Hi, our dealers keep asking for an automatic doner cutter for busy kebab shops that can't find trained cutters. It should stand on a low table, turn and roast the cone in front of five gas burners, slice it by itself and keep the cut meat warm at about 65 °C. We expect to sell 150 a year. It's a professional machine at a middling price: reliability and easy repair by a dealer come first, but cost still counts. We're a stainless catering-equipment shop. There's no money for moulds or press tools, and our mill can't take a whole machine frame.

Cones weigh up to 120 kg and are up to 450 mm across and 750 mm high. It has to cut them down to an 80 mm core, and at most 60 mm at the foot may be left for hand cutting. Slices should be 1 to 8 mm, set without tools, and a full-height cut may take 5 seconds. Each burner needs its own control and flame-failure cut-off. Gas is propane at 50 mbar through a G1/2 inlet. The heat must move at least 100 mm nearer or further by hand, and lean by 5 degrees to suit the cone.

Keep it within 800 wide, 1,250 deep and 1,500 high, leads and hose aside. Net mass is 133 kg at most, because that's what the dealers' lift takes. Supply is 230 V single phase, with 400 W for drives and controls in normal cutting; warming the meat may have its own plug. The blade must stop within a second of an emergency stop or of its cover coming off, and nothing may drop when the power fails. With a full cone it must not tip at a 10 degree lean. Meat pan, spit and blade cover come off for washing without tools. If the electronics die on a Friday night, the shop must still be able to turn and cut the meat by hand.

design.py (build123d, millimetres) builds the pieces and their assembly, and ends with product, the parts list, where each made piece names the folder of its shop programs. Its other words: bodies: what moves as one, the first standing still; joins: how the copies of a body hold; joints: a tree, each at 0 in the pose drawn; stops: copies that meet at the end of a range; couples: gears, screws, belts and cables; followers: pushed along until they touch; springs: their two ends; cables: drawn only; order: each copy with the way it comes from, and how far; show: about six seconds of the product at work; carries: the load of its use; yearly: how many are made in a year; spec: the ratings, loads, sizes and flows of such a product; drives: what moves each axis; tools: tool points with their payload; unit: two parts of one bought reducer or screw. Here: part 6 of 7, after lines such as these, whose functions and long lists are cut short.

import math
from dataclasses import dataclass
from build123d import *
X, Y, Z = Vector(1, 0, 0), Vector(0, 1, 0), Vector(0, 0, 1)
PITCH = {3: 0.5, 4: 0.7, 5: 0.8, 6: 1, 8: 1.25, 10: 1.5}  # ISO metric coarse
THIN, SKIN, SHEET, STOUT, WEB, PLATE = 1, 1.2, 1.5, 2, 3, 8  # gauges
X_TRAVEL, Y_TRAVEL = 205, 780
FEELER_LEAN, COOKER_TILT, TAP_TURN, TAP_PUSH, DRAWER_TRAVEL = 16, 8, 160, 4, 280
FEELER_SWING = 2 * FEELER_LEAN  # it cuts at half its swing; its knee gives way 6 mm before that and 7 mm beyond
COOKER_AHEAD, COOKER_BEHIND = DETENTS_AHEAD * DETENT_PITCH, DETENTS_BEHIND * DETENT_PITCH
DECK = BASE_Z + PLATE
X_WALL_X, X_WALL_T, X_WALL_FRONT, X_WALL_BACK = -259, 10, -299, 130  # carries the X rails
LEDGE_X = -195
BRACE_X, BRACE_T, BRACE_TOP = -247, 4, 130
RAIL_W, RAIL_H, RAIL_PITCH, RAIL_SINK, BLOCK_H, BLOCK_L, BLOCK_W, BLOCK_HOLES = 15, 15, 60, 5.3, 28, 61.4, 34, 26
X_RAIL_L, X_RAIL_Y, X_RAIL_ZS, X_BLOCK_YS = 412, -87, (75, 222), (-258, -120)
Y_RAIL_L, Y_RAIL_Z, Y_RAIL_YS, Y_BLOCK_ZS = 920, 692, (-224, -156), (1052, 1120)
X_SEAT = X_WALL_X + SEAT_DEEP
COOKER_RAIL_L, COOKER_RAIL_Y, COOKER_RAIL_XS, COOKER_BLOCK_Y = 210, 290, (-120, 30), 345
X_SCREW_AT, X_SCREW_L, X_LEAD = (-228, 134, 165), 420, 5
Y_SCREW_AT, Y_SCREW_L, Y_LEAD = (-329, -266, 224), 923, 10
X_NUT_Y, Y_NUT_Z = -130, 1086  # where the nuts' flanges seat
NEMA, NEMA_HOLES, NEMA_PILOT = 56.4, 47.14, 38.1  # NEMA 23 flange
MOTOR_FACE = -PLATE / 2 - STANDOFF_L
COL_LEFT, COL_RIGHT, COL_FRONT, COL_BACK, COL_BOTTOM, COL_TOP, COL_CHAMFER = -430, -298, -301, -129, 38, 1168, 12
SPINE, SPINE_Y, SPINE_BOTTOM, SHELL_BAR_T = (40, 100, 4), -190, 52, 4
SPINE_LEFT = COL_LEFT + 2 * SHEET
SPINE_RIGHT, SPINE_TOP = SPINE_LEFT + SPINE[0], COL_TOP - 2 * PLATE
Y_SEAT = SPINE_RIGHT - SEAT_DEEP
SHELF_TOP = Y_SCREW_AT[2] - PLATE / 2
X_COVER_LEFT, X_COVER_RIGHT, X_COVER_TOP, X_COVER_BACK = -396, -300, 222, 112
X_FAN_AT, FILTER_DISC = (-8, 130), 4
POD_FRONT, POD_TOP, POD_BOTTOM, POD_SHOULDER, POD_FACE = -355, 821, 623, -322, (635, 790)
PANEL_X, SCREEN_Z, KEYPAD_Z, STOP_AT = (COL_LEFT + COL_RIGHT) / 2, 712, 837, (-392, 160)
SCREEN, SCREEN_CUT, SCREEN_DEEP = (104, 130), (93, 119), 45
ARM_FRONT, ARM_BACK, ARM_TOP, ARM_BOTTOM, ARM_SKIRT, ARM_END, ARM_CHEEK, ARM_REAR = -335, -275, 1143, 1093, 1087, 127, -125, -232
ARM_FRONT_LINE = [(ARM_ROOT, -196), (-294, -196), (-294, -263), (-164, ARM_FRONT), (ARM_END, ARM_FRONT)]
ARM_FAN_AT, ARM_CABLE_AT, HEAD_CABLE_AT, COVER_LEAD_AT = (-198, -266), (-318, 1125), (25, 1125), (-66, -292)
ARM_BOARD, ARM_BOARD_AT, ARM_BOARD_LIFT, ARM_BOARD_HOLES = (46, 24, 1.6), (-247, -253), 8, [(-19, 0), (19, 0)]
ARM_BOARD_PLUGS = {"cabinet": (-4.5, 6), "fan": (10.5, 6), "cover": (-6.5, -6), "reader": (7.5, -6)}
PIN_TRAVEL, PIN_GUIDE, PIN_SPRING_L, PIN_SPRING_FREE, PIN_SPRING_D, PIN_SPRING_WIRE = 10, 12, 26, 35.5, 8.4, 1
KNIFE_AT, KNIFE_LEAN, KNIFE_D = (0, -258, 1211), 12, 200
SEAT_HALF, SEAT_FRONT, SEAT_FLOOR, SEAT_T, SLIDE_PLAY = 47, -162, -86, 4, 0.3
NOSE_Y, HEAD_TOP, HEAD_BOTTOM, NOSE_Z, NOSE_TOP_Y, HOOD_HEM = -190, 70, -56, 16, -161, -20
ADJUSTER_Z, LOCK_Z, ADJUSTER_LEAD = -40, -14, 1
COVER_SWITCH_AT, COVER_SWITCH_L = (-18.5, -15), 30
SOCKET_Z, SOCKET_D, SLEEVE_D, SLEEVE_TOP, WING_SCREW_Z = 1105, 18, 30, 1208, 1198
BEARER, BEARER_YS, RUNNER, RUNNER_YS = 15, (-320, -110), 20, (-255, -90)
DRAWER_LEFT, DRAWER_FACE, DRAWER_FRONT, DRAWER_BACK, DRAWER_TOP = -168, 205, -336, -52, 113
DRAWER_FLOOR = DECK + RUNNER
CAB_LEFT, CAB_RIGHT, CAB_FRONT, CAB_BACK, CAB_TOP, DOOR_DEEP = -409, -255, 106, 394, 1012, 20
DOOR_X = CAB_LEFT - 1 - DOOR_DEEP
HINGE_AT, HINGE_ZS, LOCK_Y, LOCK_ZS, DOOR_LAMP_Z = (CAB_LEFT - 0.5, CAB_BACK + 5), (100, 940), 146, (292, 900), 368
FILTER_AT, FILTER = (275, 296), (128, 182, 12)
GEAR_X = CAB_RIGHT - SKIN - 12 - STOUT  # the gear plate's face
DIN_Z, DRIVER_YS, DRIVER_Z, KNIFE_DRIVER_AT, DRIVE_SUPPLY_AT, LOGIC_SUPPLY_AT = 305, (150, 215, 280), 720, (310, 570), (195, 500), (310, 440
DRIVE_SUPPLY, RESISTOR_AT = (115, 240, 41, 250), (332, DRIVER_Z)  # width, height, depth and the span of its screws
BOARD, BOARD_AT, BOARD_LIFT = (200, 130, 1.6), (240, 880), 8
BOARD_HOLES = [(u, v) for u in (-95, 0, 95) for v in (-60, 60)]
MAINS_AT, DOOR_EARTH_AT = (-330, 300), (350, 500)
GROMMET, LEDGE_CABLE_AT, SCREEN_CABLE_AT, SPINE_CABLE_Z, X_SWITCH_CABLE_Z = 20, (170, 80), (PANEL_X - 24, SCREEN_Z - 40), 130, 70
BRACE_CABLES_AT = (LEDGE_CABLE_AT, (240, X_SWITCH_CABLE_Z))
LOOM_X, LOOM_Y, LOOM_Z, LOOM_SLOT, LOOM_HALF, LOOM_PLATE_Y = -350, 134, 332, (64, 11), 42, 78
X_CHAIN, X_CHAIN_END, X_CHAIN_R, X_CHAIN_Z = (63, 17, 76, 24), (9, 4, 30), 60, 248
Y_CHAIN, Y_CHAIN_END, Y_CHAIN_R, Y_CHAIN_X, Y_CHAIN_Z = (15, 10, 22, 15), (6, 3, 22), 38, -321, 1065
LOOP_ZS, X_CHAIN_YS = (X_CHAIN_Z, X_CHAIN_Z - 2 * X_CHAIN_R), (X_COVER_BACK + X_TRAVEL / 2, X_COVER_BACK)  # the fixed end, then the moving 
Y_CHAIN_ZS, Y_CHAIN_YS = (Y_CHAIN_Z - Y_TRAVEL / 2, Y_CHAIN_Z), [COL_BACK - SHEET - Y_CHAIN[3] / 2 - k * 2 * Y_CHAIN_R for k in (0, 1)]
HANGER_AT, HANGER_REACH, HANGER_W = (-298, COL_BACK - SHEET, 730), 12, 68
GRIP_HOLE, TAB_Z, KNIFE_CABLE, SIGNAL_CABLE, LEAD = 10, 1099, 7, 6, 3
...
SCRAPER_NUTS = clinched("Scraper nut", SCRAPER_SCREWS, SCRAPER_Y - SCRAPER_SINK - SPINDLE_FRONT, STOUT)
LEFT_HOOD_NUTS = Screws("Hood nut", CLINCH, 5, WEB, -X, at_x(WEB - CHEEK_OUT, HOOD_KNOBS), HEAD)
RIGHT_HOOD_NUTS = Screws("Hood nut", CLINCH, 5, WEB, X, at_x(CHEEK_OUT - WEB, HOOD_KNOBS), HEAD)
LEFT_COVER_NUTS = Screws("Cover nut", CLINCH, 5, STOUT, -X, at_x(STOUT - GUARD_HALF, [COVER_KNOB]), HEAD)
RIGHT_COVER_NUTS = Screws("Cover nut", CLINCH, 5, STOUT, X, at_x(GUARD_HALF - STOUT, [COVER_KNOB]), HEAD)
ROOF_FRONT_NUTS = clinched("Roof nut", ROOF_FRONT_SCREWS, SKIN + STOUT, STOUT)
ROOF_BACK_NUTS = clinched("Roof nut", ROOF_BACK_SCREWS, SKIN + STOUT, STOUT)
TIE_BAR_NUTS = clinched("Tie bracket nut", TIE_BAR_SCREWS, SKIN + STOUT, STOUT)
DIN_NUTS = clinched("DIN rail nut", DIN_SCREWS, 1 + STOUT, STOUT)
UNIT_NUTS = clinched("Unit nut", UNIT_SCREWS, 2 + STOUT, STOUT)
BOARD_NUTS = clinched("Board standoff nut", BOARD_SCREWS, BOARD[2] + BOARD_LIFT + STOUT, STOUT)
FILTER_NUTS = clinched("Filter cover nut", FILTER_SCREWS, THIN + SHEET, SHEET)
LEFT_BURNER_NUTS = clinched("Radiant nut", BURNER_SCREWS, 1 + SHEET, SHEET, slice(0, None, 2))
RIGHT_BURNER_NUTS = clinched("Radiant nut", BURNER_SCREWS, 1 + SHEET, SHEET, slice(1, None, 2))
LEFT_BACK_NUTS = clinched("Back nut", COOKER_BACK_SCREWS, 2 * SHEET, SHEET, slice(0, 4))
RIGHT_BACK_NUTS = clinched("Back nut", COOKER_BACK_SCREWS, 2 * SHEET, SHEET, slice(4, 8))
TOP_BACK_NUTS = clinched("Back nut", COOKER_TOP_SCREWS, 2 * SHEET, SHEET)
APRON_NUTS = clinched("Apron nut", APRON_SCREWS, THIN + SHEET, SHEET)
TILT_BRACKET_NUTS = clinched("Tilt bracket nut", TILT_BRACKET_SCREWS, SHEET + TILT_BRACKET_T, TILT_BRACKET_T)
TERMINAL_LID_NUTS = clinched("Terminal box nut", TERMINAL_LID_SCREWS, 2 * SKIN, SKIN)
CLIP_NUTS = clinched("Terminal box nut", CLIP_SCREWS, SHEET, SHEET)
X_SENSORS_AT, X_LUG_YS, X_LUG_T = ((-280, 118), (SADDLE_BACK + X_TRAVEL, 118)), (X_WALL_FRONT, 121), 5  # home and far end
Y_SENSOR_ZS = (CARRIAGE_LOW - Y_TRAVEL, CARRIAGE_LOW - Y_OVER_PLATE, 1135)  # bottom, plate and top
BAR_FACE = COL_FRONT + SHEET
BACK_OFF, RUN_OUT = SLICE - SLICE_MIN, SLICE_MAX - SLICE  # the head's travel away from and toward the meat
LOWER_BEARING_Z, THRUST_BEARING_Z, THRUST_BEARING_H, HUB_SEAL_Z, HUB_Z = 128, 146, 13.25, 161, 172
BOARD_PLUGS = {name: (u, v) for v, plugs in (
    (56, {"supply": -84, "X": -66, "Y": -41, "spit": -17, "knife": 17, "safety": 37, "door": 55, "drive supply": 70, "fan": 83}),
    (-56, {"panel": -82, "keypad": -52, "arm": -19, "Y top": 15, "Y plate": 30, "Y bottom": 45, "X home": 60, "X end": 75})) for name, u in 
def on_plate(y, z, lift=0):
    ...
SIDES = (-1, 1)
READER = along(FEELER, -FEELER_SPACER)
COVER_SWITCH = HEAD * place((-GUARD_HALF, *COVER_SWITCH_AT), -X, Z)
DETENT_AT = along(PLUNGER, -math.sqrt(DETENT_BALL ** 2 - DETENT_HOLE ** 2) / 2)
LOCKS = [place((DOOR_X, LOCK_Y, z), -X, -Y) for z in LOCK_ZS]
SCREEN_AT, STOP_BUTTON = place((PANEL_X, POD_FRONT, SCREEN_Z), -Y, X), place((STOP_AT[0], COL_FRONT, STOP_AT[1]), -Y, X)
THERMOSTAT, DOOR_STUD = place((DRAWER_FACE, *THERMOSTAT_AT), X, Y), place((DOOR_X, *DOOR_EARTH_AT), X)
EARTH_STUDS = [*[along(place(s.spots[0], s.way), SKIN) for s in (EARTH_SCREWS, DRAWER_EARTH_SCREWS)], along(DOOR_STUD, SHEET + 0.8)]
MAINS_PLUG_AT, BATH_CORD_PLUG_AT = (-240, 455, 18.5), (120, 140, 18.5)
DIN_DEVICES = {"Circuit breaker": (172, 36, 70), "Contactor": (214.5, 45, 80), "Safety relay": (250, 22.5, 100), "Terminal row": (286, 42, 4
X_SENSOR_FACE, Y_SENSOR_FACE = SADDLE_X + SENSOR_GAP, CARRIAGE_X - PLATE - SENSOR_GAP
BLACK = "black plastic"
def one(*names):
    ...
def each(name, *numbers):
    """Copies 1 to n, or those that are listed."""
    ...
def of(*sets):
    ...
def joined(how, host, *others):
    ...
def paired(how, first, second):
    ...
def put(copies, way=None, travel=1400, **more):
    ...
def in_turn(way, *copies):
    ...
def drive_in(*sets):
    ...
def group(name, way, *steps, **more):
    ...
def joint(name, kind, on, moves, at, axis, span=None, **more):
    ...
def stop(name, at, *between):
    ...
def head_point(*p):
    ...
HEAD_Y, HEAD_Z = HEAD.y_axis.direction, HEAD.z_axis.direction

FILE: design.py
def screw_body(k, axis):
    return [f"{axis} ball screw-1", f"{axis} motor rotor-1", f"Bearing nut-{k}", f"Screw coupling-{k}", f"Floating bearing inner-{k}", *each("Fixed bearing inner", k, k + 2)]


def support(k):
    return [f"Support housing-{k}", f"Support cap-{k}", f"End block-{k}", f"Floating bearing outer-{k}", *each("Fixed bearing outer", k, k + 2), *each("Motor standoff", *range(4 * k - 3, 4 * k + 1))]


WINGS = ((1, "Left wing"), (2, "Right wing"))
bodies = {
    "frame": ["Base plate-1"],
    "column": [*one("Saddle", "Column foot", "Column shelf", "Shell bar", "Spine stub", "Spine", "Spine cap", "Nut block", "X ball nut", "Y motor", "Y drive plate", "Buffer post", "Y buffer", "Top plate",
                    "Front shell", "Rear shell", "Slot lip", "Column cap", "X cover", "X lid", "Column fan", "Column filter", "Screen pod", "Screen strap", "Touch panel", "Screen overlay", "Screen glass", "Keypad", "Keypad socket",
                    "Stop legend plate", "Stop button body", "Stop contacts", "Spine grommet", "Cable hanger", "Loom plate", "Y bumper"), "Grommet-2", "X chain end-2", "Y chain end-1", *each("Switch lock nut", 3, 4, 5),
               *support(2), *each("X block", 4), *each("Y rail", 2), *each("Y limit switch", 3), *each("Pod bracket", 2),
               *of(X_BLOCK_SCREWS, X_NUT_BLOCK_SCREWS, X_NUT_SCREWS, X_NUT_WASHERS, Y_END_WASHERS, Y_RAIL_SCREWS, Y_SUPPORT_SCREWS, Y_MOTOR_SCREWS, Y_PLATE_SCREWS, Y_END_SCREWS, TOP_PLATE_SCREWS, CAP_SCREWS, CAP_BOLTS,
                   SEAM_SCREWS, SHELL_SCREWS, LIP_SCREWS, X_LID_SCREWS, X_FAN_SCREWS, POD_TOP_SCREWS, POD_BOTTOM_SCREWS, SCREEN_SCREWS, LOOM_CHAIN_SCREWS, SHELL_CHAIN_SCREWS, LIP_NUTS, X_LID_NUTS, POD_TOP_NUTS, POD_BOTTOM_NUTS)],
    "X screw": screw_body(1, "X"),
    "Y screw": screw_body(2, "Y"),
    "arm": [*one("Y carriage", "Nut plate", "Y ball nut", "Arm root", "Arm floor", "Arm front", "Arm rear", "Arm cheek", "Arm back", "Arm end", "Arm top", "Arm hatch", "Arm fan", "Arm filter", "Head seat", "Adjuster nut",
                 "Feeler housing", "Feeler spacer", "Angle reader", "Feeler spring", "Pin housing", "Pin spring", "Cable tab", "Lead grip", "Arm board", "Feeler stop", "Cheek anchor"), "Y chain end-2",
            *each("Y block", 4), *each("Feeler bearing outer", 2), *each("Arm standoff", 2), *each("Guide screw", 4), *each("Arm grommet", 2),
            *of(Y_BLOCK_SCREWS, Y_NUT_SCREWS, Y_NUT_WASHERS, ROOT_SCREWS, HATCH_SCREWS, ARM_DRAIN_SCREWS, ARM_FAN_SCREWS, ARM_STANDOFF_SCREWS, ARM_BOARD_SCREWS, TAB_CHAIN_SCREWS, HATCH_NUTS)],
    "feeler": [*one("Feeler", "Feeler shaft", "Feeler magnet", "Feeler lever", "Feeler peg", "Lever anchor"), *each("Feeler ear", 2), *each("Feeler bearing inner", 2)],
    "spring pin": one("Spring pin", "Ball knob"),
    "head": [*one("Head front", "Knife guard", "Keeper", "Head hood", "Hood side", "Knife cover", "Cover switch", "Cover switch nut", "Scraper", "Scraper pad", "Spindle housing", "Spindle seal", "Outer spacer", "Spindle circlip", "Knife motor"), "Adjuster nut-2",
             *each("Head side", 2), *each("Thumb screw", 6), *each("Cover peg", 2), *each("Peg lock nut", 2), *each("Spindle bearing outer", 2),
             *of(SPINDLE_SCREWS, KNIFE_MOTOR_SCREWS, SCRAPER_SCREWS, KEEPER_SCREWS, SCRAPER_NUTS, LEFT_HOOD_NUTS, RIGHT_HOOD_NUTS, LEFT_COVER_NUTS, RIGHT_COVER_NUTS)],
    "thickness screw": one("Thickness screw"),
    "lock screw": one("Lock screw"),
    "knife": [*one("Knife", "Spindle", "Inner spacer", "Spindle shim", "Spindle nut", "Knife coupling", "Knife motor rotor", "Knife peg", "Knife screw"), *each("Spindle bearing inner", 2)],
    # The spit stands loose on the hub's balls, and lifts off; with its set screws undone the cap turns by 90 degrees for hand use. Here they are one body
    "spit": [*one("Hub", "Reducer wheel", "Hub key", "Hub washer", "Hub bearing inner", "Thrust bearing cone", "Hub cap", "Centre ball", "Spit foot", "Foot tube", "Carrier plate", "Spit bar", "Spit tip", "Meat plate"),
             *each("Drive ball", 2), *of(*CAP_SET_SCREWS, HUB_END_SCREWS)],
    "worm": one("Reducer worm", "Spit motor rotor"),
    "socket": one("Spit socket", "Socket bush"),
    "wing screw": one("Wing screw"),
    "carrier": [*one("Side bar", "Cross bar", "Stub bar", "Bar cap", "Tilt pad", "Tilt fork", "Link tie"), *of(SHOE_SCREWS, LINK_BOLTS),
                *[c for name in ("Cooker block", "Carrier shoe", "Shoe gusset", "Stud pad", "Link stud", "Cooker link", "Link foot", "Pivot screw", "Slot screw") for c in each(name, 2)]],
    "cooker": [*one("Cooker right", "Cooker jamb", "Cooker left", "Cooker floor", "Cooker sill", "Cooker back", "Cooker top", "Cooker corner top", "Apron", "Cover prongs", "Manifold", "Manifold plug", "Manifold bracket", "Gas inlet", "Tilt bracket", "Tilt nut"),
               *each("Wing bracket", 2), *[c for name in ("Radiant", "Ceramic plaque", "Wire guard", "Thermocouple", "Gas tap", "Union nut", "Tap gasket", "Tap boss", "Feed pipe", "Injector", "Injector nut") for c in each(name, BURNERS)],
               *of(BURNER_SCREWS, TAP_SCREWS, MANIFOLD_SCREWS, TILT_BRACKET_SCREWS, COOKER_BACK_SCREWS, COOKER_TOP_SCREWS, TOP_RIVETS, CORNER_RIVETS, APRON_SCREWS,
                   LEFT_BURNER_NUTS, RIGHT_BURNER_NUTS, LEFT_BACK_NUTS, RIGHT_BACK_NUTS, TOP_BACK_NUTS, APRON_NUTS, TILT_BRACKET_NUTS)],
    "tilt knob": one("Tilt knob"),
    "detent": one("Detent ball"),
    **{name.lower(): [f"{name}-1", f"Wing pin-{k}", f"Wing stud-{k}", f"Wave washer-{k}", *each("Wing lock nut", 2 * k - 1, 2 * k)] for k, name in WINGS},
    **{f"tap {k}": [f"Tap plug-{k}", f"Tap knob-{k}"] for k in range(1, BURNERS + 1)},
    "door": [*one("Cabinet door", "Door seal", "Selector", "Cabinet fan", "Filter mat", "Filter cover", "Door earth stud", "Door earth washer"), *each("Earth nut", 5, 6), "Earth terminal-3",
             *each("Hinge eye half", 2), *each("Lock body", 2), *each("Panel nut", 3), *of(DOOR_FAN_SCREWS, FILTER_SCREWS, FILTER_NUTS)],
    **{f"lock {k}": [f"Lock plug-{k}", f"Lock cam-{k}", f"Cam screw-{k}"] for k in (1, 2)},
    "drawer": [*one("Heater drawer", "Drawer face", "Drawer end", "Heat baffle", "Terminal cover", "Terminal lid", "Drawer handle", "Thermostat", "Thermostat bulb", "Bulb spring", "Bulb pocket",
                    "Bath heater", "Bath cord gland", "Bath plug"), "Gland nut-2", *each("Drawer guide", 2),
               *each("Earth nut", 3, 4), "Earth terminal-2", *of(HANDLE_SCREWS, THERMOSTAT_SCREWS, CLIP_SCREWS, CLIP_NUTS, HEATER_SCREWS, DRAWER_EARTH_SCREWS, TERMINAL_LID_SCREWS, TERMINAL_LID_NUTS)],
    "thermostat knob": one("Thermostat spindle", "Thermostat knob"),
    "stop button": one("Stop button"),
}

CLINCHED = {"Slot lip": [LIP_NUTS], "X cover": [X_LID_NUTS], "Pod bracket-1": [POD_BOTTOM_NUTS], "Pod bracket-2": [POD_TOP_NUTS], "Arm floor": [HATCH_NUTS], "Cooker back": [TOP_BACK_NUTS],
            "Knife guard": [SCRAPER_NUTS, LEFT_COVER_NUTS, RIGHT_COVER_NUTS], "Head side-1": [LEFT_HOOD_NUTS], "Head side-2": [RIGHT_HOOD_NUTS],
            "Cabinet roof": [ROOF_FRONT_NUTS, ROOF_BACK_NUTS], "Tie bracket": [TIE_BAR_NUTS], "Gear plate": [DIN_NUTS, UNIT_NUTS, BOARD_NUTS], "Cabinet door": [FILTER_NUTS],
            "Cooker left": [LEFT_BURNER_NUTS, LEFT_BACK_NUTS], "Cooker jamb": [RIGHT_BURNER_NUTS], "Cooker right": [RIGHT_BACK_NUTS], "Cooker floor": [APRON_NUTS], "Tilt bracket": [TILT_BRACKET_NUTS],
            "Heat baffle": [TERMINAL_LID_NUTS], "Drawer face": [CLIP_NUTS]}
joins = [
    *[j for host, sets in CLINCHED.items() for j in joined("press", host, *of(*sets))], *joined("press", "Cabinet door", "Door earth stud"),
    *joined("weld", "Base plate", "X wall", "X drive plate", "Tray wall", "Cross wall", "Spit bridge", *each("Tray stand", 2), "Post", *each("Drawer runner", 2)), *joined("weld", "Post brace", "Base plate", "Post", "X drive plate"),
    *joined("weld", "X wall", *each("X lug", 2), "X drive plate", "Cabinet lug"), *joined("weld", "Post", "Post cap"), *paired("glue", each("X bumper", 2), each("X lug", 2)),
    *joined("weld", "Water bath", "Tray wall", "Cross wall", *each("Pan bearer", 2), "Drain boss", "Bath tab"), *joined("weld", "Tray wall", "Cross wall"),
    *joined("weld", "Drip tray", "Tray collar"), *joined("weld", "Meat pan", *each("Lid ledge", 2)),
    ["Fat hood-1", "X wall-1", "rests"], ["Fat hood-1", "Tray wall-1", "rests"], ["Drip tray-1", "Cross wall-1", "rests"], *[["Drip tray-1", c, "rests"] for c in each("Tray stand", 2)], ["Strainer-1", "Meat pan-1", "rests"],
    *[["Meat pan-1", c, "rests"] for c in each("Pan bearer", 2)], *[["Pan lid-1", c, "rests"] for c in each("Lid ledge", 2)],
    *joined("weld", "Heater drawer", *each("Drawer guide", 2), "Drawer face", "Drawer end", "Heat baffle"), *joined("weld", "Drawer face", "Terminal cover"), *joined("press", "Thermostat spindle", "Thermostat knob"),
    *joined("weld", "Bulb spring", "Heater drawer", "Bulb pocket"), *joined("crimp", "Bulb pocket", "Thermostat bulb"),
    *joined("weld", "Saddle", "Column foot", "Column shelf"), *joined("weld", "Spine", "Spine stub", "Column shelf", "Spine cap"), *joined("weld", "Column foot", "Spine stub", "Shell bar"),
    *joined("weld", "Rear shell", "X cover", "Cable hanger"), *joined("weld", "X cover", "Loom plate"), *joined("glue", "Top plate", "Y bumper"),
    *joined("weld", "Front shell", *each("Pod bracket", 2)), *joined("glue", "Front shell", "Keypad", "Keypad socket"), *joined("glue", "Touch panel", "Screen overlay", "Screen glass"),
    *[j for k, axis in enumerate("XY", 1) for j in (*joined("clamp", f"Screw coupling-{k}", f"{axis} ball screw", f"{axis} motor rotor"), *joined("press", f"{axis} ball screw", f"Floating bearing inner-{k}"))],
    *joined("weld", "Y carriage", "Nut plate"), *joined("weld", "Arm floor", "Arm root", "Arm front", "Arm rear", "Arm cheek", "Arm back", "Arm end"),
    *joined("weld", "Arm top", "Arm root", "Arm front", "Arm rear", "Arm cheek", "Arm back", "Arm end", "Head seat"), *joined("weld", "Arm root", "Arm front", "Arm rear"), *joined("weld", "Arm front", "Head seat", "Cable tab"), *joined("weld", "Arm end", "Pin housing"),
    *joined("press", "Arm cheek", "Feeler stop", "Cheek anchor"), *joined("press", "Feeler lever", "Lever anchor"), *joined("glue", "Feeler housing", "Angle reader", *each("Feeler bearing outer", 2)), *joined("press", "Feeler shaft", *each("Feeler bearing inner", 2)),
    *joined("weld", "Feeler lever", "Feeler shaft", "Feeler peg"), *joined("weld", "Feeler", *each("Feeler ear", 2)), *joined("glue", "Feeler shaft", "Feeler magnet"),
    *paired("weld", each("Adjuster nut", 2), one("Head seat", "Head front")), *joined("weld", "Head hood", "Hood side"), *joined("weld", "Head front", *each("Head side", 2)), *joined("weld", "Knife guard", *each("Head side", 2), "Cover switch nut"),
    *joined("press", "Spindle housing", "Spindle seal"), *joined("press", "Spindle", "Knife peg"), *joined("clamp", "Knife coupling", "Spindle", "Knife motor rotor"),
    *joined("press", "Hub housing", "Hub bearing outer", "Thrust bearing cup", "Hub seal"), *joined("press", "Hub", "Hub bearing inner", "Thrust bearing cone", "Hub key"),
    *joined("weld", "Foot tube", "Spit foot", "Carrier plate"), *joined("weld", "Spit bar", "Carrier plate", "Spit tip"), ["Meat plate-1", "Carrier plate-1", "rests"],
    *joined("weld", "Spit bracket", "Socket sleeve"), *joined("press", "Spit socket", "Socket bush"),
    *joined("clamp", "DIN rail", *DIN_DEVICES), *joined("weld", "Cabinet", "Cabinet roof", "Vent hood", *each("Hinge pin half", 2)), *joined("weld", "Cabinet door", *each("Hinge eye half", 2)), *joined("glue", "Cabinet door", "Door seal"),
    *joined("press", "Base plate", *each("Cooker stop", 2)), *joined("weld", "Cross wall", "Plunger nut"),
    *joined("weld", "Cross bar", "Side bar", "Stub bar", *each("Carrier shoe", 2)), *joined("weld", "Side bar", "Bar cap", "Stud pad-2"), *joined("weld", "Stub bar", "Stud pad"),
    *paired("weld", each("Link stud", 2), each("Stud pad", 2)), *paired("weld", each("Shoe gusset", 2), each("Carrier shoe", 2)),
    *paired("weld", each("Link foot", 2), each("Cooker link", 2)), *joined("weld", "Tilt pad", "Cooker link-2", "Tilt fork"), *joined("weld", "Link tie", *each("Cooker link", 2)), *joined("weld", "Cooker sill", "Cooker right", "Cooker left"),
    *joined("weld", "Cooker floor", "Cooker right", "Cooker jamb", "Cooker left"), *joined("weld", "Cooker right", "Cooker jamb"), *joined("weld", "Apron", "Cover prongs"), *paired("weld", each("Wing bracket", 2), one("Cooker left", "Cooker jamb")),
    *[j for k, name in WINGS for j in joined("weld", name, f"Wing pin-{k}", f"Wing stud-{k}")],
    *joined("weld", "Manifold", "Manifold plug", "Manifold bracket", "Gas inlet", *each("Tap boss", BURNERS)), *joined("weld", "Tilt bracket", "Tilt nut"),
    # The plaques lie in refractory cement, and the feed pipes' ends are compression fittings with nut and olive
    *[j for first, second, how in (("Ceramic plaque", "Radiant", "glue"), ("Wire guard", "Radiant", "weld"), ("Tap knob", "Tap plug", "press"), ("Feed pipe", "Gas tap", "crimp"), ("Injector", "Feed pipe", "crimp"))
      for j in paired(how, each(first, BURNERS), each(second, BURNERS))],
]

TILT_TURNS = 10.75
LOCK_OPEN = 360 * (RUN_OUT + 0.5) / PITCH[6]
joints = [
    joint("X", "slide", "frame", "column", (X_SEAT, X_BLOCK_YS[0], X_RAIL_ZS[0]), Y, [0, X_TRAVEL]),
    joint("X screw", "hinge", "frame", "X screw", X_SCREW_AT, Y),
    # The whole stroke is open only with X at home; elsewhere the plate switch ends it at Y_OVER_PLATE, in the servo driver itself
    joint("Y", "slide", "column", "arm", (Y_SEAT, SPINE_Y, Y_NUT_Z), Z, [-Y_TRAVEL, 0]),
    joint("Y screw", "hinge", "column", "Y screw", Y_SCREW_AT, Z),
    joint("feeler", "hinge", "arm", "feeler", FEELER.position, -X, [0, FEELER_SWING]),
    joint("spring pin", "slide", "arm", "spring pin", SPRING_PIN.position, X, [0, PIN_TRAVEL]),
    joint("slice", "slide", "arm", "head", head_point(0, NOSE_Y, ADJUSTER_Z), HEAD_Y, [-BACK_OFF, RUN_OUT], after={"lock screw": LOCK_OPEN}),
    joint("thickness screw", "hinge", "head", "thickness screw", head_point(0, NOSE_Y, ADJUSTER_Z), HEAD_Y, [-360 * BACK_OFF / ADJUSTER_LEAD, 360 * RUN_OUT / ADJUSTER_LEAD], after={"lock screw": LOCK_OPEN}),
    joint("lock screw", "screw", "head", "lock screw", head_point(0, NOSE_Y, LOCK_Z), -HEAD_Y, [0, 360 * (SEAT_FRONT - NOSE_Y + 1)], pitch=PITCH[6], comes_out=True),
    joint("knife", "hinge", "head", "knife", KNIFE_AT, HEAD_Y),
    joint("spit", "hinge", "frame", "spit", (0, 0, HUB_Z), Z),
    joint("worm", "hinge", "frame", "worm", WORM.position, Y),
    joint("wing screw", "screw", "frame", "wing screw", (0, 0, WING_SCREW_Z), X, [0, 2160], pitch=PITCH[6], comes_out=True),
    joint("socket", "slide", "frame", "socket", (0, 0, SLEEVE_TOP), Z, [-10, 110], after={"wing screw": 360}, comes_out=True, holds_by=one("Wing screw", "Spit socket")),
    joint("cooker slide", "slide", "frame", "carrier", (COOKER_RAIL_XS[0], COOKER_BLOCK_Y, DECK), Y, [-COOKER_AHEAD, COOKER_BEHIND], holds_by=one("Detent ball", "Side bar")),
    joint("detent", "slide", "frame", "detent", DETENT_AT.position, X, [-2, 0]),
    joint("cooker tilt", "hinge", "carrier", "cooker", (0, *PIVOT), X, [-COOKER_TILT, 0]),
    joint("tilt knob", "screw", "cooker", "tilt knob", (TILT_KNOB_AT[0], TILT_NUT_Y, TILT_KNOB_AT[1]), Y, [0, round(360 * TILT_TURNS)], pitch=PITCH[10]),
    joint("left wing", "hinge", "cooker", "left wing", (*WING_AXES[0], WING_TOP), Z, [-31, 87], holds_by=["Wave washer-1", "Wing bracket-1"]),
    joint("right wing", "hinge", "cooker", "right wing", (*WING_AXES[1], WING_TOP), Z, [-75, 35], holds_by=["Wave washer-2", "Wing bracket-2"]),
    # A tap's knob is pushed in by TAP_PUSH to light, and held until the thermocouple keeps the valve open; only its turn is a joint
    *[joint(f"tap {k}", "hinge", "cooker", f"tap {k}", tap_at.position, FLANK_OUT, [90 - TAP_TURN, 90], holds_by=[f"Tap plug-{k}", f"Gas tap-{k}"]) for k, tap_at in enumerate(TAPS, 1)],
    joint("door", "hinge", "frame", "door", (*HINGE_AT, HINGE_ZS[0]), Z, [-202, 0], after={"lock 1": 90, "lock 2": 90}, lifts_off=True),
    *[joint(f"lock {k}", "hinge", "door", f"lock {k}", lock.position, X, [0, 90], holds_by=[f"Lock plug-{k}", f"Lock body-{k}"]) for k, lock in enumerate(LOCKS, 1)],
    joint("drawer", "slide", "frame", "drawer", (DRAWER_FACE, RUNNER_YS[0], DRAWER_FLOOR), X, [0, DRAWER_TRAVEL]),
    joint("thermostat knob", "hinge", "drawer", "thermostat knob", THERMOSTAT.position, X, [-135, 135], holds_by=one("Thermostat spindle", "Thermostat")),
    joint("stop button", "slide", "column", "stop button", STOP_BUTTON.position, Y, [0, 4], holds_by=one("Stop button", "Stop button body")),
]

stops = [
    stop("feeler", 0, "Feeler lever", "Feeler stop"), stop("feeler", FEELER_SWING, "Feeler ear", "Arm back"),
    stop("spring pin", 0, "Ball knob", "Pin housing"), stop("spring pin", PIN_TRAVEL, "Spring pin", "Pin housing"),
    stop("slice", -BACK_OFF, "Head side", "Guide screw"), stop("slice", RUN_OUT, "Head side", "Guide screw"),
    stop("socket", -10, "Spit socket", "Socket sleeve"),
    stop("cooker slide", COOKER_BEHIND, "Cooker block", "Cooker stop-1"), stop("cooker slide", -COOKER_AHEAD, "Cooker block", "Cooker stop-2"),
    stop("cooker tilt", 0, "Cooker left", "Slot screw"), stop("cooker tilt", -COOKER_TILT, "Cooker left", "Slot screw"),
    stop("drawer", 0, "Drawer face", "Drawer runner"), stop("drawer", DRAWER_TRAVEL, "Drawer guide", "Drawer stop screw"), stop("stop button", 4, "Stop button", "Stop button body"),
]


def ball_screw_steps(k, axis, out, away, support_screws, motor_screws):
    """The fixed bearings, coupling and motor go on from the motor's side, out."""
    def on(*copies, reach=48):
        return [put(c, path=[list(out * reach), list(away * 1400)]) for c in copies]

    return [*on(f"Support housing-{k}", bearing("Fixed bearing", k + 2), bearing("Fixed bearing", k), f"Support cap-{k}", support_screws.names, f"Bearing nut-{k}", f"Screw coupling-{k}"),
            *on(each("Motor standoff", *range(4 * k - 3, 4 * k + 1)), one(f"{axis} motor", f"{axis} motor rotor")), *on(motor_screws.names, reach=105)]


def rail_screw_steps(s, blocks, middles, way, shift):
    """The carriages are pushed aside for the screws that they cover."""
    covered = [name for name, spot in zip(s.names, s.spots) if any(abs(Vector(spot).dot(way) - m) < BLOCK_L / 2 + 4 for m in middles)]
    return [put([name for name in s.names if name not in covered], -s.way, s.length + 12), put(covered, -s.way, s.length + 12, aside={b: list(way * shift) for b in blocks})]


def clinch(host):
    """A sheet gets its clinch nuts before it goes anywhere."""
    return [put(host), *drive_in(*CLINCHED[host])]


def bearing(name, k=1):
    return [f"{name} inner-{k}", f"{name} outer-{k}"]


def both_sides(name, count, way=X):
    return [put(each(name, count)[k::2], way * side) for k, side in enumerate(SIDES)]


BEHIND_ARM, OUT_OF_DRAWER = [[46, 0, 0], [0, 120, 0]], [[-36, 0, 0], [0, 0, 100]]
order = [
    put("Base plate"), *in_turn(Z, "X wall", "X drive plate", "Tray wall", "Cross wall", "Spit bridge", each("Tray stand", 2), "Post", "Post brace", "Post cap", each("Drawer runner", 2)), put([*each("X lug", 2), "Cabinet lug-1"], -X), put("Plunger nut", Y),
    *group("bath", Z, put("Water bath"), put(each("Pan bearer", 2), Z), put("Drain boss", -Z), put("Bath tab", -Y)), put("Drain plug", -Z), put(each("Cooker stop", 2), Z), put(each("Brace grommet", 2), -X, 30),
    put("X bumper-1", Y, travel=20), put("X bumper-2", -Y, travel=20), *[s for k in range(1, 5) for s in group(f"foot {k}", -Z, put(f"Foot-{k}"), put(f"Foot lock nut-{k}", Z))],
    *[put([f"X rail-{k}", *each("X block", 2 * k - 1, 2 * k)], -X) for k in (1, 2)], *rail_screw_steps(X_RAIL_SCREWS, each("X block", 4), X_BLOCK_YS, Y, 69), *in_turn(-X, one("X home switch", "X limit switch"), each("Switch lock nut", 2), "Nut block"),

    *group("X screw", -Y, put(one("X ball screw", "X ball nut")), put(bearing("Floating bearing"), -Y)), *drive_in(X_NUT_WASHERS, X_NUT_SCREWS), *ball_screw_steps(1, "X", Y, Z, X_SUPPORT_SCREWS, X_MOTOR_SCREWS),
    *group("front wall", -Y, put("Front wall"), put("End block", Y), *drive_in(X_END_WASHERS, X_END_SCREWS)), *drive_in(FRONT_LUG_SCREWS, FRONT_WALL_SCREWS),
    *group("column frame", -X, put("Column foot"), put("Saddle", X), *in_turn(Z, "Spine stub", "Spine"), put("Column shelf", Z), put("Spine cap", Z), put("Shell bar", -Y)), *drive_in(X_BLOCK_SCREWS, X_NUT_BLOCK_SCREWS),
    put([*each("Y limit switch", 3), "Spine grommet-1"], X, 50), put(each("Switch lock nut", 3, 4, 5), X, 50), *[put([f"Y rail-{k}", *each("Y block", 2 * k - 1, 2 * k)], X, travel=40) for k in (1, 2)], *rail_screw_steps(Y_RAIL_SCREWS, each("Y block", 4), Y_BLOCK_ZS, Z, -200),
    *group("Y drive", None, put("Y drive plate"), *group("Y screw", Z, put(one("Y ball screw", "Y ball nut")), put(bearing("Floating bearing", 2), Z)),
           *ball_screw_steps(2, "Y", -Z, -Z, Y_SUPPORT_SCREWS, Y_MOTOR_SCREWS), path=[[0, 0, 25], [0, -200, 0]]), *drive_in(Y_PLATE_SCREWS),
    *in_turn(Z, "Buffer post", "Y buffer"), *group("Y carriage", Z, put("Y carriage"), put("Nut plate", X)), *drive_in(Y_BLOCK_SCREWS, Y_NUT_WASHERS, Y_NUT_SCREWS),
    *group("arm", X, *clinch("Arm floor"), put("Arm root", -X), *in_turn(Z, "Arm front", "Arm rear", "Arm cheek"), put("Arm back", Y), put("Arm end", X), put("Pin housing", X), put("Arm top", Z), put("Cable tab", -Y),
           *group("seat", HEAD_Z, put("Head seat"), put("Adjuster nut-1", -HEAD_Y)),
           put("Arm grommet-1", -Y), put("Lead grip", Z, 8), put("Arm grommet-2", path=[[0, -12, 0], [0, 0, 200]]), put(one("Feeler stop", "Cheek anchor"), path=BEHIND_ARM),
           *group("feeler pivot", None, put("Feeler housing"), put("Angle reader", -X), path=BEHIND_ARM),
           *group("feeler shaft", None, put("Feeler lever"), put("Feeler shaft", -X), *in_turn(X, "Feeler peg", "Lever anchor"),
                  *in_turn(-X, bearing("Feeler bearing", 2), "Feeler spacer", bearing("Feeler bearing", 1), "Feeler magnet"), path=BEHIND_ARM),
           put("Feeler spring", Z),
           *group("hatch", -Z, put("Arm hatch"), put(one("Arm fan", "Arm filter"), Z), put(each("Arm standoff", 2), Z), *drive_in(ARM_FAN_SCREWS, ARM_STANDOFF_SCREWS), put("Arm board", Z), *drive_in(ARM_BOARD_SCREWS)), *drive_in(HATCH_SCREWS, ARM_DRAIN_SCREWS),
           *[put(c, path=[[-60, 0, 0], [0, 120, 0]]) for c in ("Pin spring", "Spring pin")], put("Ball knob", X),
           *group("feeler", None, put("Feeler"), *both_sides("Feeler ear", 2), path=[[6.3, 0, 0], [0, 60, 0]], aside={c: [PIN_TRAVEL, 0, 0] for c in one("Spring pin", "Ball knob")})), *drive_in(ROOT_SCREWS),
    put("Y chain end-2", -Z, 60), *drive_in(TAB_CHAIN_SCREWS),
    put("End block-2", Z), *group("top plate", Z, put("Top plate"), put("Y bumper", -Z)), *drive_in(TOP_PLATE_SCREWS, Y_END_WASHERS, Y_END_SCREWS),
    *group("head", HEAD_Z, *clinch("Knife guard"), put("Cover switch nut", -HEAD_Y), *[s for k in (1, 2) for s in group(f"head side {k}", -HEAD_Y, *clinch(f"Head side-{k}"))], *group("nose", -HEAD_Y, put("Head front"), put("Adjuster nut-2", HEAD_Y)),
           put("Cover switch", -X), *in_turn(HEAD_Y, "Scraper pad", "Scraper"), *drive_in(SCRAPER_SCREWS), *both_sides("Cover peg", 2), *[put(f"Peg lock nut-{k}", X * -side, 8) for k, side in enumerate(SIDES, 1)],
           *group("spindle", None, put("Spindle housing"), *in_turn(HEAD_Y, "Spindle seal", "Spindle", "Knife peg"),
                  *in_turn(-HEAD_Y, bearing("Spindle bearing", 1), "Inner spacer", "Outer spacer", bearing("Spindle bearing", 2), "Spindle circlip", "Spindle shim", "Spindle nut"),
                  *group("knife motor", -HEAD_Y, put(one("Knife motor", "Knife motor rotor")), put("Knife coupling", HEAD_Y)),
                  *drive_in(KNIFE_MOTOR_SCREWS), path=[list(HEAD_Y * -22), list(HEAD_Z * 300)]), *drive_in(SPINDLE_SCREWS)),
    *both_sides("Guide screw", 4), put("Thickness screw", -HEAD_Y), put("Keeper", -HEAD_Z, 80), *drive_in(KEEPER_SCREWS), put("Lock screw", -HEAD_Y),
    *group("hood", None, put("Head hood"), put("Hood side", -X), path=[list(HEAD_Z * 20), list(HEAD_Y * -300)]),
    *in_turn(HEAD_Y, "Knife", "Knife screw"), put("Knife cover", path=[list(HEAD_Z * 16), list(HEAD_Y * 60)]), *both_sides("Thumb screw", 6),
    *group("rear shell", None, put("Rear shell"), *group("X cover", Y, *clinch("X cover"), put("Loom plate", path=[[3, 0, 0], [0, 200, 0]])), put("Cable hanger", Z),
           put("X chain end-2", Y), put("Y chain end-1", -Z, 60), *drive_in(LOOM_CHAIN_SCREWS, SHELL_CHAIN_SCREWS), path=[[0, 150, 0], [-600, 0, 0]]), *group("X lid", -X, put("X lid"), put(one("Column fan", "Column filter"), X), *drive_in(X_FAN_SCREWS)), *drive_in(X_LID_SCREWS),
    *group("front shell", -Y, put("Front shell"), *[s for k in (1, 2) for s in group(f"pod bracket {k}", -Y, *clinch(f"Pod bracket-{k}"))], *in_turn(-Y, "Grommet-2", "Keypad", "Stop legend plate", one("Stop button body", "Stop button")), put(one("Stop contacts", "Keypad socket"), Y),
           *group("slot lip", Y, *clinch("Slot lip")), *drive_in(LIP_SCREWS)), *drive_in(SEAM_SCREWS, SHELL_SCREWS), put("Column cap", Z), *drive_in(CAP_SCREWS, CAP_BOLTS),
    *group("pod", -Y, put("Screen pod"), put(one("Touch panel", "Screen overlay", "Screen glass"), -Y), put("Screen strap", Y), *drive_in(SCREEN_SCREWS)), *drive_in(POD_TOP_SCREWS, POD_BOTTOM_SCREWS),
    *group("spit drive", Y, put(one("Reducer case", "Reducer worm", "Reducer wheel")), put(one("Spit motor", "Spit motor rotor"), Y), *drive_in(SPIT_MOTOR_SCREWS), path=[[0, 0, -5], [0, 100, 0], [0, 0, 1200]]),
    *group("hub", Z, put("Hub housing"), *in_turn(Z, bearing("Hub bearing"), "Thrust bearing cup"),
           *group("hub shaft", Z, put("Hub"), *in_turn(-Z, "Hub seal", "Thrust bearing cone")), put("Hub key", SPIT.x_axis.direction)),
    *drive_in(REDUCER_SCREWS), put("Hub washer", -Z), *drive_in(HUB_END_SCREWS), put([*each("Drive ball", 2), "Centre ball-1"], Z), put("Hub cap", Z), *drive_in(*CAP_SET_SCREWS),
    put("Motor ledge", Z), *drive_in(LEDGE_SCREWS), put("Grommet-1", X, 30),
    *group("cabinet", None, put("Cabinet"), *group("roof", Z, *clinch("Cabinet roof")), *drive_in(ROOF_FRONT_SCREWS, ROOF_BACK_SCREWS), put("Vent hood", Y),
           put("Mains gland", Y), put("Gland nut", -Y, travel=20), put(each("Plate standoff", 4), -X), *drive_in(GEAR_WALL_SCREWS),
           *group("gear", -X, *clinch("Gear plate"), put(["DIN rail-1", *each("Stepper driver", 2), *one("Servo driver", "Knife driver", "Braking resistor", "Drive supply", "Logic supply"), *each("Board standoff", len(BOARD_HOLES))], -X),
                  *drive_in(DIN_SCREWS, UNIT_SCREWS), *in_turn(Y, *DIN_DEVICES), put("Main board", -X), *drive_in(BOARD_SCREWS)), *drive_in(GEAR_PLATE_SCREWS),
           *group("tie bracket", None, *clinch("Tie bracket"), put("X chain end-1", -Z), *drive_in(TIE_CHAIN_SCREWS), path=[[0, 0, -200], [0, 40, 0], [-300, 0, 0]]), *drive_in(TIE_BAR_SCREWS, EARTH_SCREWS), *[put(c, Y, 20) for c in ("Earth nut-1", "Earth terminal", "Earth nut-2")],
           path=[[0, 0, 36], [-3, 0, 0], [0, 0, 1200]]), *[put(names, path=[[0, 0, 12], [0, y, 0], [-300, 0, 0]]) for names, y in ((CAB_FOOT_SCREWS.names[:2], -40), (CAB_FOOT_SCREWS.names[2:], 40))], *drive_in(CAB_POST_SCREWS, CAB_LUG_SCREWS), put("Mains plug", Y),
    *group("door", None, *clinch("Cabinet door"), put("Door earth stud", -X), *in_turn(X, "Door earth washer", "Earth nut-5", "Earth terminal-3", "Earth nut-6"),
           *[put([f"Lock body-{k}", f"Lock plug-{k}"], -X) for k in (1, 2)], put("Selector", -X), *in_turn(X, each("Panel nut", 3), each("Lock cam", 2), "Cabinet fan"),
           *drive_in(CAM_SCREWS, DOOR_FAN_SCREWS), *group("filter", -X, put("Filter cover"), put("Filter mat", X)), *drive_in(FILTER_SCREWS), path=[[0, 14, 0], [-200, 0, 0]]),
    # The hinges are welded on before the electrics go in, and the door is hung on them and gets its seal while it stands open
    *[put([f"Hinge pin half-{k}", f"Hinge eye half-{k}"], Y) for k in (1, 2)],
    put("Door seal", path=[[-20, 0, 0], [0, 0, 1400]], aside={c: [-200, 0, 0] for body in ("door", "lock 1", "lock 2") for c in bodies[body] if c != "Door seal-1"}),
    *group("drawer", X, put("Heater drawer"), put(each("Drawer guide", 2), -Z), *in_turn(Z, "Drawer end", "Bulb spring", "Bulb pocket"), *group("baffle", Z, *clinch("Heat baffle")),
           *group("drawer face", X, *clinch("Drawer face"), put("Terminal cover", -X)), put("Drawer handle", X), put("Thermostat bulb", Y, 70),
           *[put(c, path=OUT_OF_DRAWER) for c in (HANDLE_SCREWS.names, one("Thermostat", "Thermostat spindle"))], *drive_in(THERMOSTAT_SCREWS, CLIP_SCREWS), *in_turn(X, "Thermostat knob", "Bath cord gland"),
           put("Gland nut-2", path=OUT_OF_DRAWER), put("Bath heater", Z), *drive_in(HEATER_SCREWS, DRAWER_EARTH_SCREWS), *in_turn(Z, "Earth nut-3", "Earth terminal-2", "Earth nut-4"),
           put("Terminal lid", path=[[-6, 0, 0], [0, 0, 100]]), *drive_in(TERMINAL_LID_SCREWS)), put("Drawer stop screw", -Y), put("Bath plug", X),
    *[put([f"Cooker rail-{k}", f"Cooker block-{k}"], Z) for k in (1, 2)], *rail_screw_steps(COOKER_RAIL_SCREWS, each("Cooker block", 2), [COOKER_BLOCK_Y], Y, -70),
    *group("carrier", Z, put("Cross bar"), put("Side bar", X), *in_turn(-Y, "Stub bar", "Bar cap", each("Carrier shoe", 2), each("Shoe gusset", 2)), *in_turn(Z, each("Stud pad", 2), each("Link stud", 2))),
    *drive_in(SHOE_SCREWS), put(one("Detent plunger", "Detent ball"), -X, travel=40),
    *group("drip tray", Z, put("Drip tray"), put("Tray collar", Z)),
    *group("cooker", None, *clinch("Cooker floor"), *[s for name, way in (("Cooker left", -X), ("Cooker right", X), ("Cooker jamb", -Y)) for s in group(name.lower(), way, *clinch(name))], put("Cooker sill", -Z), put(each("Wing bracket", 2), -Y),
           *group("tilt nut", None, *clinch("Tilt bracket"), put("Tilt nut", Y), path=[[-60, 60, 0], [0, 0, 1000]]), *drive_in(TILT_BRACKET_SCREWS),
           *group("gas train", None, put("Manifold"), put("Manifold plug", -Z), *in_turn(Y, "Manifold bracket", "Gas inlet"), *in_turn(-FLANK_ALONG, each("Tap boss", BURNERS), each("Tap gasket", BURNERS)),
                  *[put([f"Gas tap-{k}", f"Tap plug-{k}", f"Union nut-{k}"], -FLANK_ALONG) for k in range(1, BURNERS + 1)],
                  put(each("Feed pipe", BURNERS), -Z, travel=30), *[put([f"Injector-{k}", f"Injector nut-{k}"], -X) for k in range(1, BURNERS + 1)], path=[[-30, 30, 0], [-100, 0, 0], [0, 200, 0]]), *drive_in(TAP_SCREWS), put(each("Tap knob", BURNERS), FLANK_OUT),
           *[put([f"{name}-{k}" for name in ("Radiant", "Ceramic plaque", "Wire guard")], -Y) for k in range(1, BURNERS + 1)], *drive_in(BURNER_SCREWS), put(each("Thermocouple", BURNERS), Y),
           *group("apron", -Y, put("Apron"), put("Cover prongs", Z)), *drive_in(APRON_SCREWS),
           *[s for k, name in WINGS for s in group(name.lower(), Z, put(name), put(f"Wing stud-{k}", -Z), put(f"Wing pin-{k}", Z))],
           *[put(copies, -Z, 12) for copies in (each("Wave washer", 2), each("Wing lock nut", 1, 3), each("Wing lock nut", 2, 4))],
           put(one("Cooker top", "Cooker corner top"), Z), *drive_in(TOP_RIVETS, CORNER_RIVETS), *group("cooker back", Y, *clinch("Cooker back")), *drive_in(COOKER_BACK_SCREWS, COOKER_TOP_SCREWS, MANIFOLD_SCREWS),
           put("Tilt knob", -Y), *group("links", -Z, put("Cooker link-2"), *in_turn(-X, "Link foot-2", "Tilt pad", "Tilt fork", "Link tie", "Cooker link-1"), put("Link foot-1", Z)),
           *both_sides("Pivot screw", 2), *both_sides("Slot screw", 2), path=[[0, 0, 1], [0, 400, 0]]), put(LINK_BOLTS.names[:1], path=[[0, 0, 18], [0, -60, 0], [-24, 0, 0], [0, 0, 1200]]), put(LINK_BOLTS.names[1:], path=[[0, 0, 18], [0, -60, 0], [200, 0, 0]]),
    *group("spit bracket", Z, put("Spit bracket"), put("Socket sleeve", Z)), *drive_in(BRACKET_BOLTS),
    *group("meat pan", None, put("Meat pan"), *[put(f"Lid ledge-{k}", path=[[-30 * side, 0, 0], [0, 0, 100]]) for k, side in enumerate(SIDES, 1)], *in_turn(Z, "Strainer", "Pan lid"),
           path=[[0, -16, 0], [0, 0, 76], [0, -500, 0]]), put("Fat hood", path=[[0, 0, 16], [0, -600, 0]]),
    *group("spit", None, put("Spit foot"), *in_turn(Z, "Foot tube", "Carrier plate", "Spit bar", "Spit tip", "Meat plate"), path=[[0, 0, 28], [600, -100, 0]]),
    *group("socket", Z, put("Spit socket"), put("Socket bush", -Z)), put("Wing screw", X),
]


def on(body, *stations):
    """Points of a cable on one body; a Vector after a point is the cable's way there."""
    return [(body, Vector(p), way if isinstance(way, Vector) else None) for p, way in zip(stations, (*stations[1:], None)) if not isinstance(p, Vector)]


def cable(d, *runs, finish="grey rubber"):
    stations = [s for run in runs for s in run]
    points = [p for _, p, _ in stations]
    ways = [way or ((points[k + 1] - p).normalized() + (p - points[k - 1]).normalized()) for k, (_, p, way) in enumerate(stations)]
    return {"d": d, "finish": finish, "through": [[body, [round(c, 2) for c in p], [round(c, 3) for c in way.normalized()]] for (body, p, _), way in zip(stations, ways)]}


def unit_terminal(at, w, deep, dz):
    return GEAR_X - deep, at[0] - w / 2 + 8, at[1] + dz


def driver(axis, dz):
    return unit_terminal(KNIFE_DRIVER_AT, 56, 40, dz) if axis == "knife" else unit_terminal((DRIVER_YS[("X", "Y", "spit").index(axis)], DRIVER_Z), 34, 75, dz)


def drive_supply(dz):
    return unit_terminal(DRIVE_SUPPLY_AT, DRIVE_SUPPLY[0], DRIVE_SUPPLY[2], dz)


def logic_supply(dz):
    return unit_terminal(LOGIC_SUPPLY_AT, 82, 36, dz)


def rail_terminal(name, side, dy=0):
    y, _, deep = DIN_DEVICES[name]
    return GEAR_X - deep + 18, y + dy, DIN_Z + 29 * side


def board_plug(name):
    return tuple((on_plate(*BOARD_AT, BOARD_LIFT) * Pos(*BOARD_PLUGS[name], BOARD[2])).position)


def link(d, a, b, x, finish="grey rubber"):
    """From terminal to terminal, in front of the units."""
    step = Vector(0, b[1] - a[1], b[2] - a[2])
    run = step.normalized() * min(step.length / 2, 24)
    crown = [tuple(Vector(x, *a[1:]) + run), run] + ([tuple(Vector(x, *b[1:]) - run), run] if step.length > 60 else [])
    return cable(d, on("frame", a, -X, *crown, b, X), finish=finish)


def through_x_chain(x):
    return on("frame", (x, X_CHAIN_YS[0], LOOP_ZS[0]), Y) + on("column", (x, X_CHAIN_YS[1], LOOP_ZS[1]), -Y)


def through_y_chain(x):
    return on("column", (x, Y_CHAIN_YS[0], Y_CHAIN_ZS[0]), -Z) + on("arm", (x, Y_CHAIN_YS[1], Y_CHAIN_ZS[1]), Z)


def loom(x, start, *lead):
    """From a terminal down through the tie bracket, through the X chain and the loom plate, and on to the column's window."""
    high, low = LOOP_ZS
    lead = lead or [(x if x < start[0] - 18 else start[0] - 26, start[1], start[2] - 26), -Z]
    return (on("frame", start, -X, *lead, (x, LOOM_Y, LOOM_Z + 60), -Z, (x, LOOM_Y, high + 34), -Z, (x, LOOM_Y + 34, high), Y) + through_x_chain(x)
            + on("column", (x, LOOM_PLATE_Y - 6, low), -Y, (x, COL_BACK + 20, 100), -Y))


def up_the_column(x, rise_x, fall_x, dz):
    """Through the shelf, up the rear shell to the hanger, through the Y chain, and round into the arm's root."""
    y, z, (entry_x, entry_z) = HANGER_AT[1] - HANGER_REACH, HANGER_AT[2], ARM_CABLE_AT
    return (on("column", (x, -152, 150), Z, (x, -152, SHELF_TOP - 6), Z, (x + 16, COL_BACK - 13, 238), (rise_x - 24, COL_BACK - 8, 262), (rise_x, y, 330), Z, (rise_x, y, z), Z,
               ((rise_x + fall_x) / 2, y, z + (rise_x - fall_x) / 2), -X, (fall_x, y, z), -Z, (fall_x, Y_CHAIN_YS[0], Y_CHAIN_ZS[0] + Y_CHAIN_END[2]), -Z)
            + through_y_chain(fall_x) + on("arm", (fall_x, Y_CHAIN_YS[1], TAB_Z), Z, (entry_x, ARM_FRONT_LINE[0][1] - 2, entry_z + dz), Y, (-295, -174, entry_z + dz), X, (-272, -204, entry_z + dz)))


def arm_plug(name, dx=0):
    """Down into a socket of the arm board."""
    socket = (ARM_BOARD_FRAME * Pos(*ARM_BOARD_PLUGS[name], ARM_BOARD[2])).position + X * dx
    return tuple(socket + Z * 7), -Z, tuple(socket), -Z


def from_spine(name, x, z, dy):
    inside, sense = SPINE_LEFT + 9, Z * math.copysign(1, z - SPINE_CABLE_Z)
    return cable(3, loom(x, board_plug(name)), on("column", (x, -165, SPINE_CABLE_Z - 6), (SPINE_RIGHT, SPINE_Y + dy, SPINE_CABLE_Z), -X, (inside, SPINE_Y + 4 * dy, SPINE_CABLE_Z + 30), sense,
                                                   (inside, SPINE_Y + 4 * dy, z - 40), sense, (inside, SPINE_Y, z - 12), sense, (Y_SENSOR_FACE - 44, SPINE_Y, z), X))


def into_cabinet(y, end):
    """Up behind the rail devices, and across to a terminal."""
    return on("frame", (-286, y, 215), Z, (-326, y, 360), (-366, (y + end[1]) / 2, 600), Z, (-368, end[1], end[2] - 30), Z, end, X)


def from_x_wall(name, k, dz, *lead):
    """From a switch on the X wall, through the drive plate and the post's brace."""
    (y, z), low = X_SENSORS_AT[k], X_SWITCH_CABLE_Z + dz
    return cable(LEAD, on("frame", (X_SENSOR_FACE + 44, y, z), X, *lead, (SX, X_WALL_BACK - 4, low), Y, (SX, BRACE_CABLES_AT[1][0] - 16, low), Y, (BRACE_X + BRACE_T, BRACE_CABLES_AT[1][0], low), -X, (-278, 300, low)),
                 into_cabinet(326 - 6 * k, board_plug(name)))


def motor_socket(frame, stack):
    return tuple((frame * Pos(0, NEMA / 2 - 1, -stack - 9.5)).position)


COIL_AT, COIL_R, CORD = (215, 55), 82, 7
COIL = [s for k in range(11) for a in [math.radians(90 * k - 90)] for s in ((COIL_AT[0] + COIL_R * math.cos(a), COIL_AT[1] + COIL_R * math.sin(a), 4 + 1.8 * k + (k > 7) * (k - 7)), Vector(-math.sin(a), math.cos(a)))]
ARM_MID, FAN_LEADS = ARM_BOTTOM + 25, ((-1, "red rubber"), (1, "black rubber"))

# Supply rails
#   230 V 10 A: plug, terminal row, circuit breaker; from there the logic supply and, through the contactor, the drive supply. Cabinet and door each have their own earth stud.
#   48 V 21 A, drive supply: X and spit stepper drivers (4.2 A), Y servo driver and knife driver (6 A, 15 A peak in the windings), each on 1.5 mm2.
#   24 V 2.2 A, logic supply: main board (0.2 A), touch panel (0.3 A), three fans (0.2 A), Y brake (0.3 A), safety relay and contactor coil (0.3 A), six switches (0.1 A).
#   5 V 0.5 A, main board: controller, keypad lamps and angle reader.
#   230 V 2.2 A, its own plug: thermostat and bath heater (500 W beside the robot's 400), on glass-braided leads in the drawer's closed terminal box, which has its own earth stud.
# Each motor has one hybrid cable from its driver: power with encoder (X, spit), with encoder and brake (Y), with Hall sensors (knife).
# The main board gives step and direction to the X, Y and spit drivers and speed to the knife driver, and switches the fans and the keypad's six lamps. It reads
# each driver's ready contact, the drive supply's DC OK contact, two X and three Y switches, the angle reader, the six keys, the selector and the safety relay.
# If any ready contact opens, or the feeler passes three quarters of its swing, it stops the feed.
# These work by wire, whatever the controller does:
#   The Y brake's 24 V runs through the safety relay and the servo driver's ready contact, so a trip or the loss of 48 V sets the brake.
#   The stop button's two contacts and the cover switch's two outputs go to the safety relay. It cuts the brake's 24 V, the knife driver's release and both safe-torque-off
#     channels of the X, Y and spit drivers at once, and the contactor 1 s later. Without its release the knife driver brakes into its resistor: 48 J at 1.3 N m, in 0.4 s.
#   The relay stays off when the stop is released, the cover is put back or the mains return. It closes again only when the keypad's reset key, wired to it on a pair of its own
#     in series with the contactor's mirror contact, is pressed and let go.
#   The knife's release also runs through the selector, so the knife is dead in the rotisserie setting.
#   The Y bottom switch feeds the servo driver's limit input, and is itself fed by the plate switch or the X home switch. The plate switch and the X limit switch feed the X driver's.
# The selector's rotisserie setting turns the spit through the main board, not by a circuit of its own
# In the arm the seven-way cable plugs into the arm board, which has keyed sockets for the angle reader (5 V, ground, angle), the fan (24 V, switched return) and the cover switch (24 V, ground, both channels).
cables = [
    cable(CORD, on("frame", (MAINS_PLUG_AT[0] - 40, *MAINS_PLUG_AT[1:]), -X, (MAINS_AT[0], 462, 80), Z, (MAINS_AT[0], 456, MAINS_AT[1] - 36), Z, (MAINS_AT[0], CAB_BACK + 25, MAINS_AT[1]), -Y,
                   (MAINS_AT[0], CAB_BACK - 20, MAINS_AT[1]), -Y, (-335, 325, 282), rail_terminal("Terminal row", -1, 14), X), finish="black rubber"),
    cable(3, on("frame", rail_terminal("Terminal row", 1, 16), -X, (-335, 290, 365), (-380, 150, 510), (-372, CAB_FRONT + 14, 536), (-359, CAB_FRONT + SKIN + 3.6, 536), X), finish="#9ab820 rubber"),
    cable(3, on("frame", rail_terminal("Terminal row", 1, 8), -X, (-348, 296, 334), -X, (-380, 332, 300), Y, (-384, 368, 340), Z, (-388, 370, 410), Z),
          on("door", tuple((EARTH_STUDS[2] * Pos(0, 0, 3.6)).position - Z * 4), Z), finish="#9ab820 rubber"),  # the door's earth lead; its bight lets the door swing right back
    link(5, rail_terminal("Terminal row", 1, -10), rail_terminal("Circuit breaker", 1, 8), -384),
    link(5, rail_terminal("Circuit breaker", -1, 8), rail_terminal("Contactor", -1), -362),
    link(5, rail_terminal("Circuit breaker", 1, -8), logic_supply(-30), -392),
    link(5, rail_terminal("Contactor", 1, -10), drive_supply(-80), -358),
    link(4, rail_terminal("Safety relay", -1), rail_terminal("Contactor", -1, 14), -376),  # coil and mirror contact
    link(4, rail_terminal("Safety relay", 1, 5), board_plug("safety"), -398),
    link(4, rail_terminal("Safety relay", 1, 9), driver("spit", -22), -388),  # safe torque off, looped on from driver to driver
    *[link(4, driver(a, 6), driver(b, 18), -360) for a, b in (("spit", "Y"), ("Y", "X"))],
    link(3, drive_supply(104), board_plug("drive supply"), -392),
    link(5, driver("knife", 12), unit_terminal(RESISTOR_AT, 30, 28, -30), -345),
    link(4, logic_supply(30), board_plug("supply"), -386),
    *[link(5, drive_supply(dz), driver(axis, -36), -378) for axis, dz in (("X", 88), ("Y", 72), ("spit", 56), ("knife", 40))],
    *[link(5, driver(axis, 32), board_plug(axis), -366) for axis in ("X", "Y", "spit", "knife")],
    cable(8, on("frame", motor_socket(along(X_DRIVE, MOTOR_FACE), 76), Z, (-246, 300, 228), (-272, 322, 226)), on("frame", (-292, 338, 262), Z), into_cabinet(338, driver("X", -8))[1:]),
    cable(8, on("frame", motor_socket(WORM, 76), Z, (-58, 146, 146), -X, (-150, 166, 92), (LEDGE_X, *LEDGE_CABLE_AT), -X, (BRACE_X - 4, *LEDGE_CABLE_AT), -X, (-286, 215, 90), Y, (-286, 300, 110)), into_cabinet(350, driver("spit", -8))),
    from_x_wall("X home", 0, -1.7, (SX, X_SENSORS_AT[0][0] + 16, 110), (SX, -200, X_SWITCH_CABLE_Z - 1.7), Y),
    from_x_wall("X end", 1, 1.7, (SX, X_SENSORS_AT[1][0], 102), -Z),
    cable(8, loom(-327, driver("Y", -8)), on("column", (-329, -200, 76), motor_socket(along(Y_DRIVE, MOTOR_FACE), 72), -Y)),
    cable(KNIFE_CABLE, loom(-335, driver("knife", -8)), up_the_column(-335, -279, Y_CHAIN_X + 3.4, 3.2),
          on("arm", (-252, -258, HEAD_CABLE_AT[1] + 7), (-160, -305, HEAD_CABLE_AT[1]), X, (-4, -305, HEAD_CABLE_AT[1]), X, *at_y(ARM_FRONT, [HEAD_CABLE_AT]), -Y),
          on("head", head_point(20, -128, -28.7), HEAD_Z), finish="black rubber"),
    cable(SIGNAL_CABLE, loom(-342, board_plug("arm"), (-353, 221, 798), -Z, (-353, 200, 650)), up_the_column(-342, -272, Y_CHAIN_X - 3.9, -3.6),
          on("arm", (-260, -230, ARM_MID + 5), *arm_plug("cabinet")), finish="black rubber"),
    cable(LEAD, on("arm", tuple(along(READER, -26).position), -X, (-180, -250, ARM_MID - 2), (-226, -257, ARM_MID + 1), -X, *arm_plug("reader")), finish="black rubber"),
    *[cable(1.4, on("arm", (ARM_FAN_AT[0] - 20, ARM_FAN_AT[1] + 15 + dx, ARM_BOTTOM + 8), -X, (-223, -249 + dx, ARM_MID - 10), Z, (-230, -247 + dx, ARM_MID - 3), -X, *arm_plug("fan", dx)), finish=colour) for dx, colour in FAN_LEADS],
    cable(LEAD, on("head", tuple(along(COVER_SWITCH, -COVER_SWITCH_L).position), X, head_point(-60, -36, COVER_SWITCH_AT[1] - 4), -HEAD_Y),
          on("arm", (*COVER_LEAD_AT, ARM_TOP + 6), -Z, (*COVER_LEAD_AT, ARM_TOP - 6), -Z, (-90, -290, ARM_MID), -X, (-165, -286, ARM_MID), -X, (-240, -266, ARM_MID + 1), *arm_plug("cover")), finish="black rubber"),
    cable(6, loom(-348.5, board_plug("panel")), on("column", (-364, -195, 165), (-370, -252, 215), (-400, -274, 290), Z, (SCREEN_CABLE_AT[0], -274, SCREEN_CABLE_AT[1] - 26), Z,
                                                   *at_y(COL_FRONT + 2, [SCREEN_CABLE_AT]), -Y, *at_y(POD_FRONT + SCREEN_DEEP, [SCREEN_CABLE_AT]), -Y)),
    cable(6, loom(-355, board_plug("keypad")), on("column", (-372, -195, 178), (-378, -238, 198), (-394, -256, 245), (-412, -262, 320), Z, (-412, -266, 700), Z,
                                                  (KEYPAD_TAIL_AT[0], BAR_FACE + 4, KEYPAD_TAIL_AT[1] - 32), Z)),
    cable(1, on("column", *at_y(COL_FRONT, [KEYPAD_TAIL_AT]), Y, (KEYPAD_TAIL_AT[0], BAR_FACE + 4, KEYPAD_TAIL_AT[1] - 18), -Z)),
    cable(5, loom(-361, rail_terminal("Safety relay", 1, -5), (-376, 225, 372), (-366, 165, 420), -Y),
          on("column", (-374, -200, 150), (-381, COL_FRONT + 44, STOP_AT[1]), -Y)),
    cable(2.5, loom(-379, rail_terminal("Safety relay", 1), (-384, 228, 376), (-382, 165, 426), -Y),
          on("column", (-380, -195, 188), (-383, -238, 205), (-399, -252, 245), (-418, -257, 320), Z, (-418, -260, 700), Z, (KEYPAD_TAIL_AT[0] - 7, BAR_FACE + 4, KEYPAD_TAIL_AT[1] - 32), Z)),  # the reset key's pair
    *[cable((X_CHAIN[2] - X_CHAIN[0]) / 2, through_x_chain(x), finish=BLACK) for x in row(2, (X_CHAIN[0] + X_CHAIN[2]) / 2, LOOM_X)],  # the X chain
    *[cable((Y_CHAIN[2] - Y_CHAIN[0]) / 2, through_y_chain(x), finish=BLACK) for x in row(2, (Y_CHAIN[0] + Y_CHAIN[2]) / 2, Y_CHAIN_X)],  # the Y chain
    from_spine("Y top", -365.5, Y_SENSOR_ZS[2], 3.3), from_spine("Y bottom", -368.7, Y_SENSOR_ZS[0], 0), from_spine("Y plate", -371.9, Y_SENSOR_ZS[1], -3.3),
    *[cable(1.4, loom(-375.5 + dx, tuple(Vector(board_plug("fan")) + Y * 2 * dx))[:-1], on("column", (X_COVER_LEFT + 8 + dx, X_FAN_AT[0] + 30, 108), -Y), finish=colour) for dx, colour in FAN_LEADS],
    cable(4, on("frame", board_plug("door"), -X, (-330, 330, 800), (-385, 364, 560), -Z), on("door", (DOOR_X + 16, 345, 380), -Z, (DOOR_X + 14, FILTER_AT[0] + 40, FILTER_AT[1] + 30), -Y)),
